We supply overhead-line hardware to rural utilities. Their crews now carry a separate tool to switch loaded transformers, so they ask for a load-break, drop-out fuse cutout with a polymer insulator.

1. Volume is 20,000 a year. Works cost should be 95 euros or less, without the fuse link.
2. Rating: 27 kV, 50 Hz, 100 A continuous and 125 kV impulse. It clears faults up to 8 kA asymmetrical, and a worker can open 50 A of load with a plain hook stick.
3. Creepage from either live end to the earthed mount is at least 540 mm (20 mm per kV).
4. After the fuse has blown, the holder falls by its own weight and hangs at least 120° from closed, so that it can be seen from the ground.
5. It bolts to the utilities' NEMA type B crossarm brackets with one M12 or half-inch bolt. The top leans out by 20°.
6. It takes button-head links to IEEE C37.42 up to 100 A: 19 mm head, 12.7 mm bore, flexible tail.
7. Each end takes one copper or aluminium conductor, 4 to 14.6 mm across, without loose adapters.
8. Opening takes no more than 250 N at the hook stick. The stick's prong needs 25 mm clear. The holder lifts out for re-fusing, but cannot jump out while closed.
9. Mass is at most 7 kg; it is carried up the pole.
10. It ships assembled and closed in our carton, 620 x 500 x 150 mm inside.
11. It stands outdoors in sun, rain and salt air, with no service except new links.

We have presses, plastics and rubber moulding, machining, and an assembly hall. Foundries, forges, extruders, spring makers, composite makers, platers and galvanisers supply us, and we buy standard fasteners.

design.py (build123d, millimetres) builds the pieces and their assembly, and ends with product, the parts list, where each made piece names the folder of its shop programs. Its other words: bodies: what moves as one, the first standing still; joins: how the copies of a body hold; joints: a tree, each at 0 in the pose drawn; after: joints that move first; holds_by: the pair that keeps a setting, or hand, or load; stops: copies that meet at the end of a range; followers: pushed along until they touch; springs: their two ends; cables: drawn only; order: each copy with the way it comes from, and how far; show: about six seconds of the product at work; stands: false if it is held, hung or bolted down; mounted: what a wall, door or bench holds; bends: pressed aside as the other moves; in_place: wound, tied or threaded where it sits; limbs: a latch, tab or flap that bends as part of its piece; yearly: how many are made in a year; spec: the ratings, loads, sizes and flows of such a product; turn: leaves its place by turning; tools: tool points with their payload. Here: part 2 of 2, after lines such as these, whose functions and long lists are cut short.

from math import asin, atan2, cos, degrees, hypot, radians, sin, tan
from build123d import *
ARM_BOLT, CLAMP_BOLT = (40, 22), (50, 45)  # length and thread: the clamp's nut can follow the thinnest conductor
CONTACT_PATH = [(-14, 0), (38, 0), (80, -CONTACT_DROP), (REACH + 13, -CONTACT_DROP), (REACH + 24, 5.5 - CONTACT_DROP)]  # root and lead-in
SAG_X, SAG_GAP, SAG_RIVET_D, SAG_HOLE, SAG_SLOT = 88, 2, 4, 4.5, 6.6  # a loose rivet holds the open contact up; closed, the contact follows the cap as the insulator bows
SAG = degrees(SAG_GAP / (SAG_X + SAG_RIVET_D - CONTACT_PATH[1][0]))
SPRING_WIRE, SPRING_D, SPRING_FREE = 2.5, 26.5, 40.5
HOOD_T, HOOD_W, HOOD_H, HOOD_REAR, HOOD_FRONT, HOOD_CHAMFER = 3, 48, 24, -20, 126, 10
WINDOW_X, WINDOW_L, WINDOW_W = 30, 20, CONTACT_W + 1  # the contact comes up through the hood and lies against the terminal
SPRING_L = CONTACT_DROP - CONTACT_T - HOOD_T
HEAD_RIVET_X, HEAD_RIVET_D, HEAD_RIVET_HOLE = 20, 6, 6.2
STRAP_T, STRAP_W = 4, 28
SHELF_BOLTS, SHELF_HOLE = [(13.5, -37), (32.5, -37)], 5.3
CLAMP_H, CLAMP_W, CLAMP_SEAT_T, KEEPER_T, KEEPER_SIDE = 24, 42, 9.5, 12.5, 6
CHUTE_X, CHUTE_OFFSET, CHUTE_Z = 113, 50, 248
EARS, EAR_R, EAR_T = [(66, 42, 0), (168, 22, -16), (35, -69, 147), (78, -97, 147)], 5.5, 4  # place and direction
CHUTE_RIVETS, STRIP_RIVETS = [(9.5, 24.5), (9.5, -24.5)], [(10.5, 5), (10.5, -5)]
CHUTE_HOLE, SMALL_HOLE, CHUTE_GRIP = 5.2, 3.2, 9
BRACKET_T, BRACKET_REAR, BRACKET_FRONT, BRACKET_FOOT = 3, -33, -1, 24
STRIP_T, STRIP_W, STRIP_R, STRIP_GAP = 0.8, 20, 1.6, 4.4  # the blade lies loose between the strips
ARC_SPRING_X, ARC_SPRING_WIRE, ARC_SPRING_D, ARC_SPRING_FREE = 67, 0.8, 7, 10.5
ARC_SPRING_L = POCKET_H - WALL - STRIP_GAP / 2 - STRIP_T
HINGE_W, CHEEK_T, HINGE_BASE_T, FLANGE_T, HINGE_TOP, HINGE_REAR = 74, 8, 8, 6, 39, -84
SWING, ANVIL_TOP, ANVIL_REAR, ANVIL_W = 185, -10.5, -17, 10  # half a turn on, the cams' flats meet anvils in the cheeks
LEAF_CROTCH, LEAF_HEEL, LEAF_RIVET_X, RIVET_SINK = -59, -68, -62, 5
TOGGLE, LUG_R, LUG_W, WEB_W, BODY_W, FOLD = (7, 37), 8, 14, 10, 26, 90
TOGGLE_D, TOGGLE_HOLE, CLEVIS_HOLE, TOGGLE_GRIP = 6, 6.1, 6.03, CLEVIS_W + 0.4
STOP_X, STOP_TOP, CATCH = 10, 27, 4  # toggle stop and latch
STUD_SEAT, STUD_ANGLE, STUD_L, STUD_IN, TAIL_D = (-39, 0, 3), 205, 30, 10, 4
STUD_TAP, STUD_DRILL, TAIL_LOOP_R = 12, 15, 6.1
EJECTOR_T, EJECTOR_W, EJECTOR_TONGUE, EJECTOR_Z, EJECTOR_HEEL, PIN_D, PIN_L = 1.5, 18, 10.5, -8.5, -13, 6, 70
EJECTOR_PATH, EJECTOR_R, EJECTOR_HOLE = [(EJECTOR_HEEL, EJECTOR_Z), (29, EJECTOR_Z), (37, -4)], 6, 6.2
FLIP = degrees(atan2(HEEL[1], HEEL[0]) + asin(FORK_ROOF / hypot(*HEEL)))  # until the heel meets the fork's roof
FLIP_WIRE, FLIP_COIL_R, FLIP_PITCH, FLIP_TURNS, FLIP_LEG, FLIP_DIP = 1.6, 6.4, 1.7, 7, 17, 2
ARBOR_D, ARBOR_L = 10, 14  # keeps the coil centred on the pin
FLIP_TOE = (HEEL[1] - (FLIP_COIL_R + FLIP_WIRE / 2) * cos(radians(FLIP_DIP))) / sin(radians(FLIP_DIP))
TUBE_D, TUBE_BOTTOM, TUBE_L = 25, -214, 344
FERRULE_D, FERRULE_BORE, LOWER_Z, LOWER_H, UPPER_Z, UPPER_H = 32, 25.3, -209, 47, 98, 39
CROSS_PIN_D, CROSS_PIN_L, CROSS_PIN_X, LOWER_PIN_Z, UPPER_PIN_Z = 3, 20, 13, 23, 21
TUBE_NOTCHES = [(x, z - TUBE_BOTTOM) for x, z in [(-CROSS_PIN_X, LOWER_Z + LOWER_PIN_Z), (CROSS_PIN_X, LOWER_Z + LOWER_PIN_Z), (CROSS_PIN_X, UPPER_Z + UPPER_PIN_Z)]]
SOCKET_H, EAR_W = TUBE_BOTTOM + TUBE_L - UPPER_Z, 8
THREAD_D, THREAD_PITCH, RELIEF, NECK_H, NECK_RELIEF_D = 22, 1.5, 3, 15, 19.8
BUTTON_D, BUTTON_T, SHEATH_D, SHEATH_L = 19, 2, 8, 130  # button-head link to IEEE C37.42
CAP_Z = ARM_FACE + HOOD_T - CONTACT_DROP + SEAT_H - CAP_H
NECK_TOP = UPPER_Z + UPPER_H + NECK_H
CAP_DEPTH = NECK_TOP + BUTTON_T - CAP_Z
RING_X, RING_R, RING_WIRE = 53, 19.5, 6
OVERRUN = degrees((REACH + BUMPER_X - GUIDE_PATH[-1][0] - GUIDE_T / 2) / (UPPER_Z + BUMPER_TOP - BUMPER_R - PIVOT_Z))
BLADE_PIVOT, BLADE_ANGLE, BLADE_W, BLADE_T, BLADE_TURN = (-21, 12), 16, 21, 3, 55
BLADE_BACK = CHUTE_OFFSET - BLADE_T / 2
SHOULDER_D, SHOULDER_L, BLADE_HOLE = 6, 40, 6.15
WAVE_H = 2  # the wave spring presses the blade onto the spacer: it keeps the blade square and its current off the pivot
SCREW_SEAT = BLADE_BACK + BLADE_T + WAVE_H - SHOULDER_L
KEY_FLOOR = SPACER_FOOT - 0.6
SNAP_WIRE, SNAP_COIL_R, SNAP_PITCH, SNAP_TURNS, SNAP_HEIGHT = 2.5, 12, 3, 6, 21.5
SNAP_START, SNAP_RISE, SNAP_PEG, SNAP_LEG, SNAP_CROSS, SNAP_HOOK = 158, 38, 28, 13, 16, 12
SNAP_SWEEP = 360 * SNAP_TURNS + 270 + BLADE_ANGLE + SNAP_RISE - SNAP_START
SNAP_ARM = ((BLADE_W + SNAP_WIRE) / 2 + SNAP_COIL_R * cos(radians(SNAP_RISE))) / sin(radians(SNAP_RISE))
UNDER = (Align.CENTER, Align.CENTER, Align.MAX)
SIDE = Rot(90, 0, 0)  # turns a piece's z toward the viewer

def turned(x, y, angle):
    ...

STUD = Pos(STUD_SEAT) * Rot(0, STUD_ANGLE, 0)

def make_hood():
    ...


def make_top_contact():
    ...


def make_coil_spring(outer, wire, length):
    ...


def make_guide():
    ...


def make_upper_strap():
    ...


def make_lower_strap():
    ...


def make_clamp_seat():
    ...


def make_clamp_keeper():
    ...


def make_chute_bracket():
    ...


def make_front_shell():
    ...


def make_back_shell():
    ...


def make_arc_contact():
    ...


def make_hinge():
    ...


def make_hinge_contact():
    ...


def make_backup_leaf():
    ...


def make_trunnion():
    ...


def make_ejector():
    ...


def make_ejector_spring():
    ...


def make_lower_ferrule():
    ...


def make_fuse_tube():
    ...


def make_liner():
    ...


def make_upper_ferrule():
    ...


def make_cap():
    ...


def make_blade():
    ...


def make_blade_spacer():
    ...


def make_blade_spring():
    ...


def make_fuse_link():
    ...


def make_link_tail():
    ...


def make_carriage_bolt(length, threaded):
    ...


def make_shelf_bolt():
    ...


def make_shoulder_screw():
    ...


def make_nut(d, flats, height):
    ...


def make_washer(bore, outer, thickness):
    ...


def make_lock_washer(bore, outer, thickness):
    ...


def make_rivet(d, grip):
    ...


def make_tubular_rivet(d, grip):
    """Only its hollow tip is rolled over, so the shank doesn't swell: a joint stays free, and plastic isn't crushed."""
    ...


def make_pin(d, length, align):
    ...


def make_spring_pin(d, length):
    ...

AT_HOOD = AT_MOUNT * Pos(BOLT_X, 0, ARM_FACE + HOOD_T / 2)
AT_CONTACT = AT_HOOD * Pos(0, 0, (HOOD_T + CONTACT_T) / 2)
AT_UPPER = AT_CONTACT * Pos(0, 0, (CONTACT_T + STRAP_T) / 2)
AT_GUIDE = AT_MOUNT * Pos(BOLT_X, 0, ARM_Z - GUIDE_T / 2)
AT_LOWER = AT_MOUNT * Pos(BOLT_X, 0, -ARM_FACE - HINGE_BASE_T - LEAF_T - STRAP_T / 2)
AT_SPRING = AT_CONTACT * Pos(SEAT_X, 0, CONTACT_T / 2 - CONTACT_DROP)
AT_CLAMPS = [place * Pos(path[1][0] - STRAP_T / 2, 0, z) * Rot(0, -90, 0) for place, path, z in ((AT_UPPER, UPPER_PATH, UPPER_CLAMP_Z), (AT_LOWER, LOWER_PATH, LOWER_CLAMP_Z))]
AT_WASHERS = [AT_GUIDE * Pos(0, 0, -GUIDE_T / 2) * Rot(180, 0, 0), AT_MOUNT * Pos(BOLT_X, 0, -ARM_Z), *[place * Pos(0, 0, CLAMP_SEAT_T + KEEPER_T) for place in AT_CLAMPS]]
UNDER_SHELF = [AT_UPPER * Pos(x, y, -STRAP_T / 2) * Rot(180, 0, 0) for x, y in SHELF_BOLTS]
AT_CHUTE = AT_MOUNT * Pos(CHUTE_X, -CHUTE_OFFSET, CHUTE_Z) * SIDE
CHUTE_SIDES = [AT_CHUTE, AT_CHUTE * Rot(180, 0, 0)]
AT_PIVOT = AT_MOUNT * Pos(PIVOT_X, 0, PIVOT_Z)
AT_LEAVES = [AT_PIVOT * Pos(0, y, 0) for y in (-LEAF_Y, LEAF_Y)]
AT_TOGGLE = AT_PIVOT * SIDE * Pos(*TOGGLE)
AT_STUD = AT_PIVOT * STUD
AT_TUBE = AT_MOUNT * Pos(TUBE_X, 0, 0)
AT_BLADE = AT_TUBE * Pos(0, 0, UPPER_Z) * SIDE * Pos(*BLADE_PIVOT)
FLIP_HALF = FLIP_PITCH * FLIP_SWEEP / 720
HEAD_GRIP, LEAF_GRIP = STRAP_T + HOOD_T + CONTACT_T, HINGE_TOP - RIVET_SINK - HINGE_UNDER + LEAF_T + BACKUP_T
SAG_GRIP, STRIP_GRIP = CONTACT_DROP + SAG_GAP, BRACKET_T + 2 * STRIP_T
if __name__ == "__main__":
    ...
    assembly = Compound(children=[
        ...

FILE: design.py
        AT_HOOD * make_hood(),  # Hood-1
        AT_CONTACT * make_top_contact(),  # Top contact-1
        AT_SPRING * make_coil_spring(SPRING_D, SPRING_WIRE, SPRING_L),  # Contact spring-1
        AT_HOOD * Pos(SAG_X, 0, HOOD_T / 2 - SAG_GRIP) * Rot(180, 0, 0) * make_tubular_rivet(SAG_RIVET_D, SAG_GRIP),  # Contact rivet-1
        AT_GUIDE * make_guide(),  # Guide-1
        AT_UPPER * make_upper_strap(),  # Upper terminal-1
        AT_LOWER * make_lower_strap(),  # Lower terminal-1
        AT_UPPER * Pos(HEAD_RIVET_X, 0, STRAP_T / 2) * make_rivet(HEAD_RIVET_D, HEAD_GRIP),  # Hood rivet-1
        AT_UPPER * Pos(0, 0, STRAP_T / 2) * make_carriage_bolt(*ARM_BOLT),  # Arm bolt-1
        AT_LOWER * Pos(0, 0, -STRAP_T / 2) * Rot(180, 0, 0) * make_carriage_bolt(*ARM_BOLT),  # Arm bolt-2
        *[place * Pos(0, 0, -STRAP_T) * Rot(180, 0, 0) * make_carriage_bolt(*CLAMP_BOLT) for place in AT_CLAMPS],  # Clamp bolt
        *[place * make_clamp_seat() for place in AT_CLAMPS],  # Clamp seat
        *[place * Pos(0, 0, CLAMP_SEAT_T) * make_clamp_keeper() for place in AT_CLAMPS],  # Clamp keeper
        *[place * make_washer(8.4, 16, 1.6) for place in AT_WASHERS],  # Washer
        *[place * Pos(0, 0, 1.6) * make_lock_washer(8.8, 14.8, 2) for place in AT_WASHERS],  # Lock washer
        *[place * Pos(0, 0, 3.6) * make_nut(8, 13, 6.8) for place in AT_WASHERS],  # Nut
        AT_CHUTE * make_chute_bracket(),  # Chute bracket-1
        AT_CHUTE * make_front_shell(),  # Front shell-1
        AT_CHUTE * make_back_shell(),  # Back shell-1
        *[place * Pos(0, 0, STRIP_T / 2) * make_arc_contact() for place in CHUTE_SIDES],  # Arc contact
        *[place * Pos(ARC_SPRING_X, 0, STRIP_GAP / 2 + STRIP_T) * make_coil_spring(ARC_SPRING_D, ARC_SPRING_WIRE, ARC_SPRING_L) for place in CHUTE_SIDES],  # Arc spring
        *[AT_CHUTE * Pos(x, y, STRIP_GRIP / 2) * make_rivet(3, STRIP_GRIP) for x, y in STRIP_RIVETS],  # Arc contact rivet
        *[AT_CHUTE * Pos(x, y, CHUTE_GRIP / 2) * make_tubular_rivet(5, CHUTE_GRIP) for x, y in CHUTE_RIVETS],  # Chute rivet
        *[AT_CHUTE * Pos(x, y, EAR_T) * make_tubular_rivet(3, 2 * EAR_T) for x, y, _ in EARS],  # Rim rivet
        *[AT_UPPER * Pos(x, y, STRAP_T / 2 + BRACKET_T) * make_shelf_bolt() for x, y in SHELF_BOLTS],  # Bracket bolt
        *[place * make_lock_washer(5.6, 9.2, 1.2) for place in UNDER_SHELF],  # Bracket lock washer
        *[place * Pos(0, 0, 1.2) * make_nut(5, 8, 4.7) for place in UNDER_SHELF],  # Bracket nut
        AT_PIVOT * make_hinge(),  # Hinge-1
        AT_PIVOT * make_hinge_contact(),  # Hinge contact-1
        *[place * make_backup_leaf() for place in AT_LEAVES],  # Backup leaf
        *[place * Pos(LEAF_RIVET_X, 0, HINGE_TOP - RIVET_SINK) * make_rivet(3, LEAF_GRIP) for place in AT_LEAVES],  # Hinge rivet
        AT_PIVOT * make_trunnion(),  # Trunnion-1
        AT_PIVOT * make_ejector(),  # Ejector-1
        AT_PIVOT * SIDE * Pos(0, 0, -FLIP_HALF) * make_ejector_spring(),  # Ejector spring-1
        AT_PIVOT * SIDE * Pos(0, 0, -ARBOR_L / 2) * make_washer(EJECTOR_HOLE, ARBOR_D, ARBOR_L),  # Ejector sleeve-1
        AT_PIVOT * SIDE * make_spring_pin(PIN_D, PIN_L),  # Ejector pin-1
        AT_STUD * Pos(0, 0, STUD_L - STUD_IN) * make_pin(8, STUD_L, UNDER),  # Cable stud-1
        AT_STUD * make_link_tail(),  # Link tail-1
        AT_STUD * Pos(0, 0, TAIL_D) * make_washer(8.4, 24, 2),  # Cable washer-1
        AT_STUD * Pos(0, 0, TAIL_D + 2) * make_nut(8, 13, 6.8),  # Cable nut-1
        AT_TOGGLE * Pos(0, 0, TOGGLE_GRIP / 2) * make_tubular_rivet(TOGGLE_D, TOGGLE_GRIP),  # Toggle rivet-1
        AT_TUBE * Pos(0, 0, LOWER_Z) * make_lower_ferrule(),  # Lower ferrule-1
        AT_TUBE * Pos(0, 0, TUBE_BOTTOM) * make_fuse_tube(),  # Fuse tube-1
        AT_TUBE * Pos(0, 0, TUBE_BOTTOM) * make_liner(),  # Liner-1
        AT_TUBE * Pos(0, 0, UPPER_Z) * make_upper_ferrule(),  # Upper ferrule-1
        *[AT_TUBE * SIDE * Pos(x, TUBE_BOTTOM + z) * make_spring_pin(CROSS_PIN_D, CROSS_PIN_L) for x, z in TUBE_NOTCHES],  # Ferrule pin
        AT_TUBE * Pos(0, 0, NECK_TOP) * make_fuse_link(),  # Fuse link-1
        AT_TUBE * Pos(0, 0, CAP_Z) * make_cap(),  # Cap-1
        AT_BLADE * make_blade_spacer(),  # Blade spacer-1
        AT_BLADE * Pos(0, 0, SNAP_HEIGHT) * make_blade_spring(),  # Blade spring-1
        AT_BLADE * Pos(0, 0, BLADE_BACK) * make_blade(),  # Arcing blade-1
        AT_BLADE * Pos(0, 0, BLADE_BACK + BLADE_T) * make_washer(7, 10, WAVE_H),  # Wave washer-1
        AT_BLADE * Pos(0, 0, SCREW_SEAT + SHOULDER_L) * make_shoulder_screw(),  # Blade screw-1
    ])


def spot(place, x=0, y=0, z=0):
    return list((place * Pos(x, y, z)).position)


def made(folder, material, finish, **more):
    return {"folder": folder, "material": material, "finish": finish, **more}


def thread(male, d, pitch, start, end):
    return {"male": male, "d": d, "pitch": pitch, "from": start, "to": end}


def rivet(d, grip, metal):
    return {"bought": f"RIVET {d}x{grip:g}", "material": metal, "finish": metal}


def stainless(name, **more):
    return {"bought": name, "material": "stainless steel", "finish": "stainless steel", **more}


def tubular_rivet(d, length, metal, grams):
    return {"bought": f"semi-tubular rivet {d} x {length}, oval head, {metal}", "material": metal, "finish": metal, "grams": grams, "set": True}


def carriage_bolt(length, threaded, grams):
    return stainless(f"carriage bolt M8 x {length}, DIN 603, A2, thread {threaded} long", grams=grams, threads=[thread(True, 8, 1.25, [0, 0, -length], [0, 0, threaded - length])])


def put(way, travel, *copies):
    return {"put": list(copies), "from": way, "travel": travel}


def nut_steps(way, *numbers):
    return [put(way, 30, *[f"{name}-{n}" for n in numbers]) for name in ("Washer", "Lock washer", "Nut")]


ABOVE, BELOW, RIGHT, LEFT, FRONT, BACK = [0, 0, 1], [0, 0, -1], [1, 0, 0], [-1, 0, 0], [0, -1, 0], [0, 1, 0]
STUD_WAY = spot(Rot(0, STUD_ANGLE, 0), z=1)
BLADE_BOSS = SIDE * Pos(*BLADE_PIVOT)
TAIL_Z = EJECTOR_Z - (EJECTOR_T + TAIL_D) / 2

product = {
    "name": "Load-break drop-out fuse cutout, polymer, 27 kV 100 A",
    "yearly": 20000,
    "pieces": {
        "Core rod": made("core_rod", "pultruded GRP", "#c9cf9f plastic"),
        "Centre fitting": made("centre_fitting", "cast steel", "zinc steel", set=True),  # all three are G28Mn6, which the foundry quenches and tempers to 450 MPa yield
        "End fitting": made("end_fitting", "cast steel", "zinc steel", set=True),
        "Housing": made("housing", "silicone HTV", "#3b3d41 rubber"),
        "Hood": made("hood", "mild steel S235", "zinc steel"),
        "Top contact": made("top_contact", "copper ETP", "silver"),  # half-hard; the coil spring gives the force
        "Contact spring": made("contact_spring", "stainless steel 304", "stainless steel"),
        "Guide": made("guide", "mild steel S235", "zinc steel"),
        "Upper terminal": made("upper_terminal", "copper ETP", "tin"),
        "Lower terminal": made("lower_terminal", "copper ETP", "tin"),
        "Clamp seat": made("clamp_seat", "bronze CuAl10", "tin"),
        "Clamp keeper": made("clamp_keeper", "bronze CuAl10", "tin"),
        "Chute bracket": made("chute_bracket", "mild steel S235", "zinc steel"),
        "Front shell": made("front_shell", "acetal (POM)", "#c3c2b2 plastic"),  # both in a UV-stabilised grade
        "Back shell": made("back_shell", "acetal (POM)", "#c3c2b2 plastic"),
        "Arc contact": made("arc_contact", "phosphor bronze", "bronze", flexible=True),
        "Arc spring": made("arc_spring", "stainless steel 304", "stainless steel"),
        "Hinge": made("hinge", "bronze CuAl10", "brass"),
        "Hinge contact": made("hinge_contact", "beryllium copper", "silver"),  # mill-hardened C17410, which conducts half as well as copper; drawn as the cams press it
        "Backup leaf": made("backup_leaf", "stainless spring steel 301", "stainless steel", flexible=True),
        "Trunnion": made("trunnion", "bronze CuAl10", "silver", threads=[thread(False, 8, 1.25, spot(STUD), spot(STUD, z=-STUD_TAP))]),
        "Ejector": made("ejector", "stainless steel 304", "stainless steel"),
        "Ejector spring": made("ejector_spring", "stainless spring steel 301", "stainless steel"),
        "Lower ferrule": made("lower_ferrule", "bronze CuAl10", "brass"),
        "Fuse tube": made("fuse_tube", "filament-wound GRP", "#85888a paint"),
        "Liner": made("liner", "insulation winding", "#d8d2c0 plastic"),
        "Upper ferrule": made("upper_ferrule", "bronze CuAl10", "brass", threads=[
            thread(True, THREAD_D, THREAD_PITCH, [0, 0, UPPER_H + RELIEF], [0, 0, UPPER_H + NECK_H]),
            thread(False, 5, 0.8, spot(BLADE_BOSS, z=KEY_FLOOR), spot(BLADE_BOSS, z=-EAR_W / 2))]),
        "Cap": made("cap", "brass C360", "silver", threads=[thread(False, THREAD_D, THREAD_PITCH, [0, 0, 0], [0, 0, CAP_DEPTH - RELIEF])]),
        "Blade spacer": made("blade_spacer", "bronze CuAl10", "tin"),
        "Blade spring": made("blade_spring", "stainless spring steel 301", "stainless steel"),
        "Arcing blade": made("arcing_blade", "stainless spring steel 301", "stainless steel"),
        "Fuse link": {"bought": "expulsion fuse link 40 A type K, 27 kV, 19 mm button head, with its tail", "material": "copper", "finish": "tin", "grams": 45},
        "Link tail": {"bought": "stranded tinned copper tail of the fuse link, 4 across", "material": "copper", "finish": "tin", "grams": 3},  # the link's own end
        "Arm bolt": carriage_bolt(*ARM_BOLT, 20),
        "Clamp bolt": carriage_bolt(*CLAMP_BOLT, 23),
        "Washer": stainless("ISO7089 M8"),
        "Lock washer": stainless("spring lock washer M8, DIN 127 B, 8.1 x 14.8 x 2", grams=1.6),
        "Nut": stainless("ISO4032 M8"),
        "Bracket bolt": stainless("ISO4017 M5x16"),
        "Bracket lock washer": stainless("spring lock washer M5, DIN 127 B, 5.1 x 9.2 x 1.2", grams=0.4),
        "Bracket nut": stainless("ISO4032 M5"),
        "Hood rivet": rivet(HEAD_RIVET_D, HEAD_GRIP, "copper"),
        "Contact rivet": tubular_rivet(SAG_RIVET_D, 36, "stainless steel", 3.7),
        "Arc contact rivet": rivet(3, STRIP_GRIP, "copper"),
        "Chute rivet": tubular_rivet(5, 12, "copper", 2.3),
        "Rim rivet": tubular_rivet(3, 10, "aluminium", 0.2),
        "Hinge rivet": rivet(3, LEAF_GRIP, "copper"),
        "Toggle rivet": tubular_rivet(TOGGLE_D, 28, "stainless steel", 6.5),
        "Ejector sleeve": stainless(f"round spacer M6 x {ARBOR_L}, bore {EJECTOR_HOLE}, outside {ARBOR_D}, stainless", grams=5),
        "Ejector pin": stainless(f"slotted spring pin ISO 8752 {PIN_D} x {PIN_L}, stainless", grams=9),
        "Cable stud": stainless(f"ROD M8x{STUD_L}"),
        "Cable washer": {"bought": "large washer ISO7093 M8, 24 x 2, brass", "material": "brass", "finish": "brass", "grams": 7},
        "Cable nut": {"bought": "ISO4032 M8", "material": "brass", "finish": "brass"},
        "Ferrule pin": stainless(f"slotted spring pin ISO 8752 {CROSS_PIN_D} x {CROSS_PIN_L}, stainless", grams=0.7),
        "Wave washer": stainless(f"wave washer, crest to crest, 10 x 7, stainless, 4 high, 35 N at {WAVE_H}", grams=0.2),
        "Blade screw": stainless("shoulder screw 6 x 40, M5, ISO 7379, A2", grams=13, threads=[thread(True, 5, 0.8, [0, 0, -SHOULDER_L], [0, 0, -SHOULDER_L - 9.5])]),
    },
    "bodies": {
        "frame": ["Centre fitting-1"],
        "trunnion": ["Trunnion-1", "Ejector pin-1", "Ejector spring-1", "Ejector sleeve-1", "Cable stud-1", "Link tail-1", "Cable washer-1", "Cable nut-1"],
        "holder": ["Fuse tube-1", "Liner-1", "Lower ferrule-1", "Upper ferrule-1", "Ferrule pin-1", "Ferrule pin-2", "Ferrule pin-3", "Toggle rivet-1",
                   "Fuse link-1", "Cap-1", "Blade spacer-1", "Blade spring-1", "Wave washer-1", "Blade screw-1"],
        "ejector": ["Ejector-1"],
        "blade": ["Arcing blade-1"],
    },
    "joins": [
        *[["Core rod-1", fitting, "crimp"] for fitting in ("Centre fitting-1", "End fitting-1", "End fitting-2")],
        *[["Housing-1", insert, "overmould"] for insert in ("Core rod-1", "Centre fitting-1", "End fitting-1", "End fitting-2")],
        *[["Fuse tube-1", piece, "glue"] for piece in ("Liner-1", "Lower ferrule-1", "Upper ferrule-1")],
        ["Ferrule pin-1", "Lower ferrule-1", "press"], ["Ferrule pin-2", "Lower ferrule-1", "press"], ["Ferrule pin-3", "Upper ferrule-1", "press"],
        ["Ejector pin-1", "Trunnion-1", "press"],
        ["Cable stud-1", "Trunnion-1", "glue"], ["Blade screw-1", "Upper ferrule-1", "glue"],  # thread locker
    ],
    "joints": [
        # held only when shut; mounted at 20 degrees, the holder falls, meets the anvils and settles near 153
        {"name": "swing", "type": "hinge", "on": "frame", "moves": "trunnion", "at": spot(AT_PIVOT), "axis": BACK, "range": [-OVERRUN, SWING], "holds_by": ["contact", "Cap-1"]},
        # the link's tail holds the ejector at 0 against its spring until the link melts
        {"name": "flip", "type": "hinge", "on": "trunnion", "moves": "ejector", "at": spot(AT_PIVOT), "axis": BACK, "range": [0, FLIP]},
        # latched by the ejector's fingers; once freed, contact springs and weight fold it while the trunnion turns
        {"name": "toggle", "type": "hinge", "on": "trunnion", "moves": "holder", "at": spot(AT_TOGGLE), "axis": FRONT, "range": [0, FOLD],
         "after": {"swing": 90, "flip": FLIP}, "holds_by": "load"},
        # the arc contacts' catch draws the blade to about 47 during the first 17 of the swing; only its spring ends that travel
        {"name": "snap", "type": "hinge", "on": "holder", "moves": "blade", "at": spot(AT_BLADE, z=CHUTE_OFFSET), "axis": FRONT, "range": [0, BLADE_TURN], "after": {"swing": 20}},
    ],
    "limbs": [{"name": "contact", "of": "Top contact-1", "box": [[CONTACT_PATH[1][0], -20, -40], [150, 20, 5]],
               "at": spot(AT_CONTACT, CONTACT_PATH[1][0]), "axis": BACK, "range": [-1.4, SAG]}],  # it bends all the way from the window
    "followers": [{"joint": "contact", "between": ["contact", "Cap-1"], "toward": 1}],
    "stops": [
        {"joint": "contact", "at": SAG, "between": ["contact", "Contact rivet-1"]},
        {"joint": "swing", "at": -OVERRUN, "between": ["Upper ferrule-1", "Guide-1"]},
        {"joint": "swing", "at": SWING, "between": ["Trunnion-1", "Hinge-1"]},
        {"joint": "flip", "at": 0, "between": ["Ejector-1", "Lower ferrule-1"]},
        {"joint": "flip", "at": FLIP, "between": ["Ejector-1", "Trunnion-1"]},
        {"joint": "toggle", "at": 0, "between": ["Lower ferrule-1", "Trunnion-1"]},
        {"joint": "toggle", "at": FOLD, "between": ["Lower ferrule-1", "Trunnion-1"]},
        {"joint": "snap", "at": 0, "between": ["Arcing blade-1", "Blade spacer-1"]},
    ],
    "bends": [["Arc contact-1", "Arcing blade-1"], ["Arc contact-2", "Arcing blade-1"]],
    "springs": [
        {"copy": "Contact spring-1", "from": ["frame", spot(AT_SPRING, z=SPRING_L)], "to": ["contact", spot(AT_SPRING)]},
        {"copy": "Ejector spring-1", "from": ["trunnion", spot(AT_PIVOT, -FLIP_COIL_R, FLIP_HALF, FLIP_LEG)],
         "to": ["ejector", spot(AT_PIVOT * SIDE, *turned(FLIP_TOE, -FLIP_COIL_R, -FLIP_DIP), FLIP_HALF)]},
        {"copy": "Blade spring-1", "from": ["holder", spot(AT_BLADE, *turned(SNAP_COIL_R, -SNAP_LEG, SNAP_START), SNAP_HEIGHT - SNAP_PEG)],
         "to": ["blade", spot(AT_BLADE, *turned(SNAP_COIL_R, SNAP_ARM, SNAP_START + SNAP_SWEEP), CHUTE_OFFSET)]},
    ],
    "cables": [{"d": TAIL_D, "finish": "tin", "through": [  # the link's own tail, which carries the current and holds the ejector up
        ["holder", spot(AT_TUBE, z=NECK_TOP - SHEATH_L), BELOW], ["holder", spot(AT_TUBE, z=TUBE_BOTTOM), BELOW],
        ["ejector", spot(AT_PIVOT, 37.5, 0, -5), BELOW], ["ejector", spot(AT_PIVOT, 28, 0, TAIL_Z), LEFT], ["trunnion", spot(AT_PIVOT, -16, 0, TAIL_Z), LEFT],
        ["trunnion", spot(AT_STUD, 0, -TAIL_LOOP_R, TAIL_D / 2), spot(Rot(0, STUD_ANGLE, 0), x=1)]]}],
    "order": [
        {"put": ["Core rod-1"]},
        put(ABOVE, 220, "Centre fitting-1"), put(ABOVE, 40, "End fitting-1"), put(BELOW, 40, "End fitting-2"),
        {"put": ["Housing-1"], "in_place": "poured"},
        {"group": "hinge", "steps": [
            {"put": ["Hinge-1"]}, *[{"put": copies, "path": [[-10, 0, -2], [0, 0, -60]]} for copies in (["Hinge contact-1"], ["Backup leaf-1", "Backup leaf-2"])],
            put(ABOVE, 20, "Hinge rivet-1", "Hinge rivet-2")]},
        put(BELOW, 30, "@hinge"),
        {"group": "lower terminal", "steps": [{"put": ["Lower terminal-1"]}, {"put": ["Arm bolt-2"], "path": [[0, 0, -41], [40, 0, 0]]}, put(RIGHT, 55, "Clamp bolt-2")]},
        put(BELOW, 45, "@lower terminal"), *nut_steps(ABOVE, 2),
        {"group": "fuse holder", "steps": [
            {"put": ["Fuse tube-1"]}, put(ABOVE, 350, "Liner-1"), put(BELOW, 60, "Lower ferrule-1"), put(ABOVE, 40, "Upper ferrule-1"),
            put(FRONT, 30, "Ferrule pin-1", "Ferrule pin-2", "Ferrule pin-3"),
            {"group": "toggle", "steps": [
                {"put": ["Trunnion-1"]}, {"group": "coil", "steps": [{"put": ["Ejector spring-1"]}, put(FRONT, 20, "Ejector sleeve-1")]},
                put(BELOW, 30, "@coil"), put(BELOW, 30, "Ejector-1"), put(FRONT, 75, "Ejector pin-1"), put(STUD_WAY, 15, "Cable stud-1")]},
            {"put": ["@toggle"], "path": [[0, 0, -CATCH - 0.5], [-30, 0, 0]]}, put(FRONT, 30, "Toggle rivet-1"),
            put(FRONT, 30, "Blade spring-1"), put(FRONT, 50, "Blade spacer-1"), put(spot(Rot(0, -BLADE_ANGLE, 0), x=1), 50, "Arcing blade-1"),
            put(FRONT, 20, "Wave washer-1"), put(FRONT, 55, "Blade screw-1"),
            put(ABOVE, 140, "Fuse link-1"), put(ABOVE, 20, "Cap-1"), put(STUD_WAY, 25, "Link tail-1"),  # led over the ejector and round the stud
            put(STUD_WAY, 25, "Cable washer-1"), put(STUD_WAY, 25, "Cable nut-1")]},
        {"put": ["@fuse holder"], "turn": {"at": spot(AT_PIVOT), "axis": BACK, "angle": 145}, "path": [[-6, 0, 7], [0, 0, 46], [150, 0, 0]]},
        # the closed holder lines up the head and the chute as they are bolted on; in service it is hung in last and swung shut
        {"group": "head", "steps": [
            {"put": ["Hood-1"]}, put(BELOW, 40, "Contact spring-1"),
            {"put": ["Top contact-1"], "turn": {"at": spot(AT_HOOD, WINDOW_X, 0, HOOD_T / 2), "axis": BACK, "angle": 20}, "path": [spot(Rot(0, 20, 0), x=65), [0, 0, -30]]},
            put(ABOVE, 20, "Upper terminal-1"), put(ABOVE, 20, "Hood rivet-1"), put(BELOW, 40, "Contact rivet-1")]},
        put(ABOVE, 40, "@head"), put(ABOVE, 50, "Arm bolt-1"), put(BELOW, 30, "Guide-1"), *nut_steps(BELOW, 1),
        put(RIGHT, 55, "Clamp bolt-1"), put(LEFT, 50, "Clamp seat-1", "Clamp seat-2"), put(LEFT, 50, "Clamp keeper-1", "Clamp keeper-2"), *nut_steps(LEFT, 3, 4),
        {"group": "chute", "steps": [
            {"put": ["Chute bracket-1"]}, put(FRONT, 20, "Arc contact-1"), put(BACK, 20, "Arc contact-2"), put(FRONT, 20, "Arc contact rivet-1", "Arc contact rivet-2"),
            put(BACK, 20, "Arc spring-2"), put(BACK, 30, "Back shell-1"), put(FRONT, 20, "Arc spring-1"), put(FRONT, 30, "Front shell-1"),
            put(FRONT, 20, "Chute rivet-1", "Chute rivet-2", *[f"Rim rivet-{n + 1}" for n in range(len(EARS))])]},
        {"put": ["@chute"], "path": [[0, 0, 35], [-72, 0, 42], [0, 0, 90]]},
        put(ABOVE, 20, "Bracket bolt-1", "Bracket bolt-2"), put(BELOW, 10, "Bracket lock washer-1", "Bracket lock washer-2"), put(BELOW, 10, "Bracket nut-1", "Bracket nut-2"),
    ],
    "show": [
        {"move": {"swing": 16, "snap": 46.5}, "seconds": 1},  # pulled open under load: the catch keeps the blade
        {"move": {"swing": 17.5}, "seconds": 0.1},
        {"move": {"swing": 19, "snap": 0}, "seconds": 0.2},
        {"move": {"swing": 45}, "seconds": 0.6},
        {"move": {"swing": 0}, "seconds": 1.2},
        {"move": {"flip": FLIP}, "seconds": 0.6},  # the link melts
        {"move": {"swing": FOLD - 4, "toggle": FOLD}, "seconds": 0.8},
        {"move": {"swing": SWING, "toggle": 0}, "seconds": 1.6},
    ],
    "stands": False,
    "mounted": ["Centre fitting-1"],
    "spec": {"volts": 27000, "amps": 100, "hz": 50, "ka": 8, "bil_kv": 125, "watts_lost": 15, "grams": 6000,
             "loads": [{"on": "Upper ferrule-1", "newtons": 200, "way": RIGHT, "at": spot(AT_TUBE, RING_X + RING_R, 0, UPPER_Z)}],
             "mates": [["Centre fitting-1", "NEMA type B crossarm bracket, M12 bolt"], ["Upper ferrule-1", "button-head fuse link 19"], ["Cable stud-1", "stud M8"]],
             "swap": {"pull": ABOVE, "grip": "Trunnion-1", "release": "swing", "live": True, "tools": True}},
}
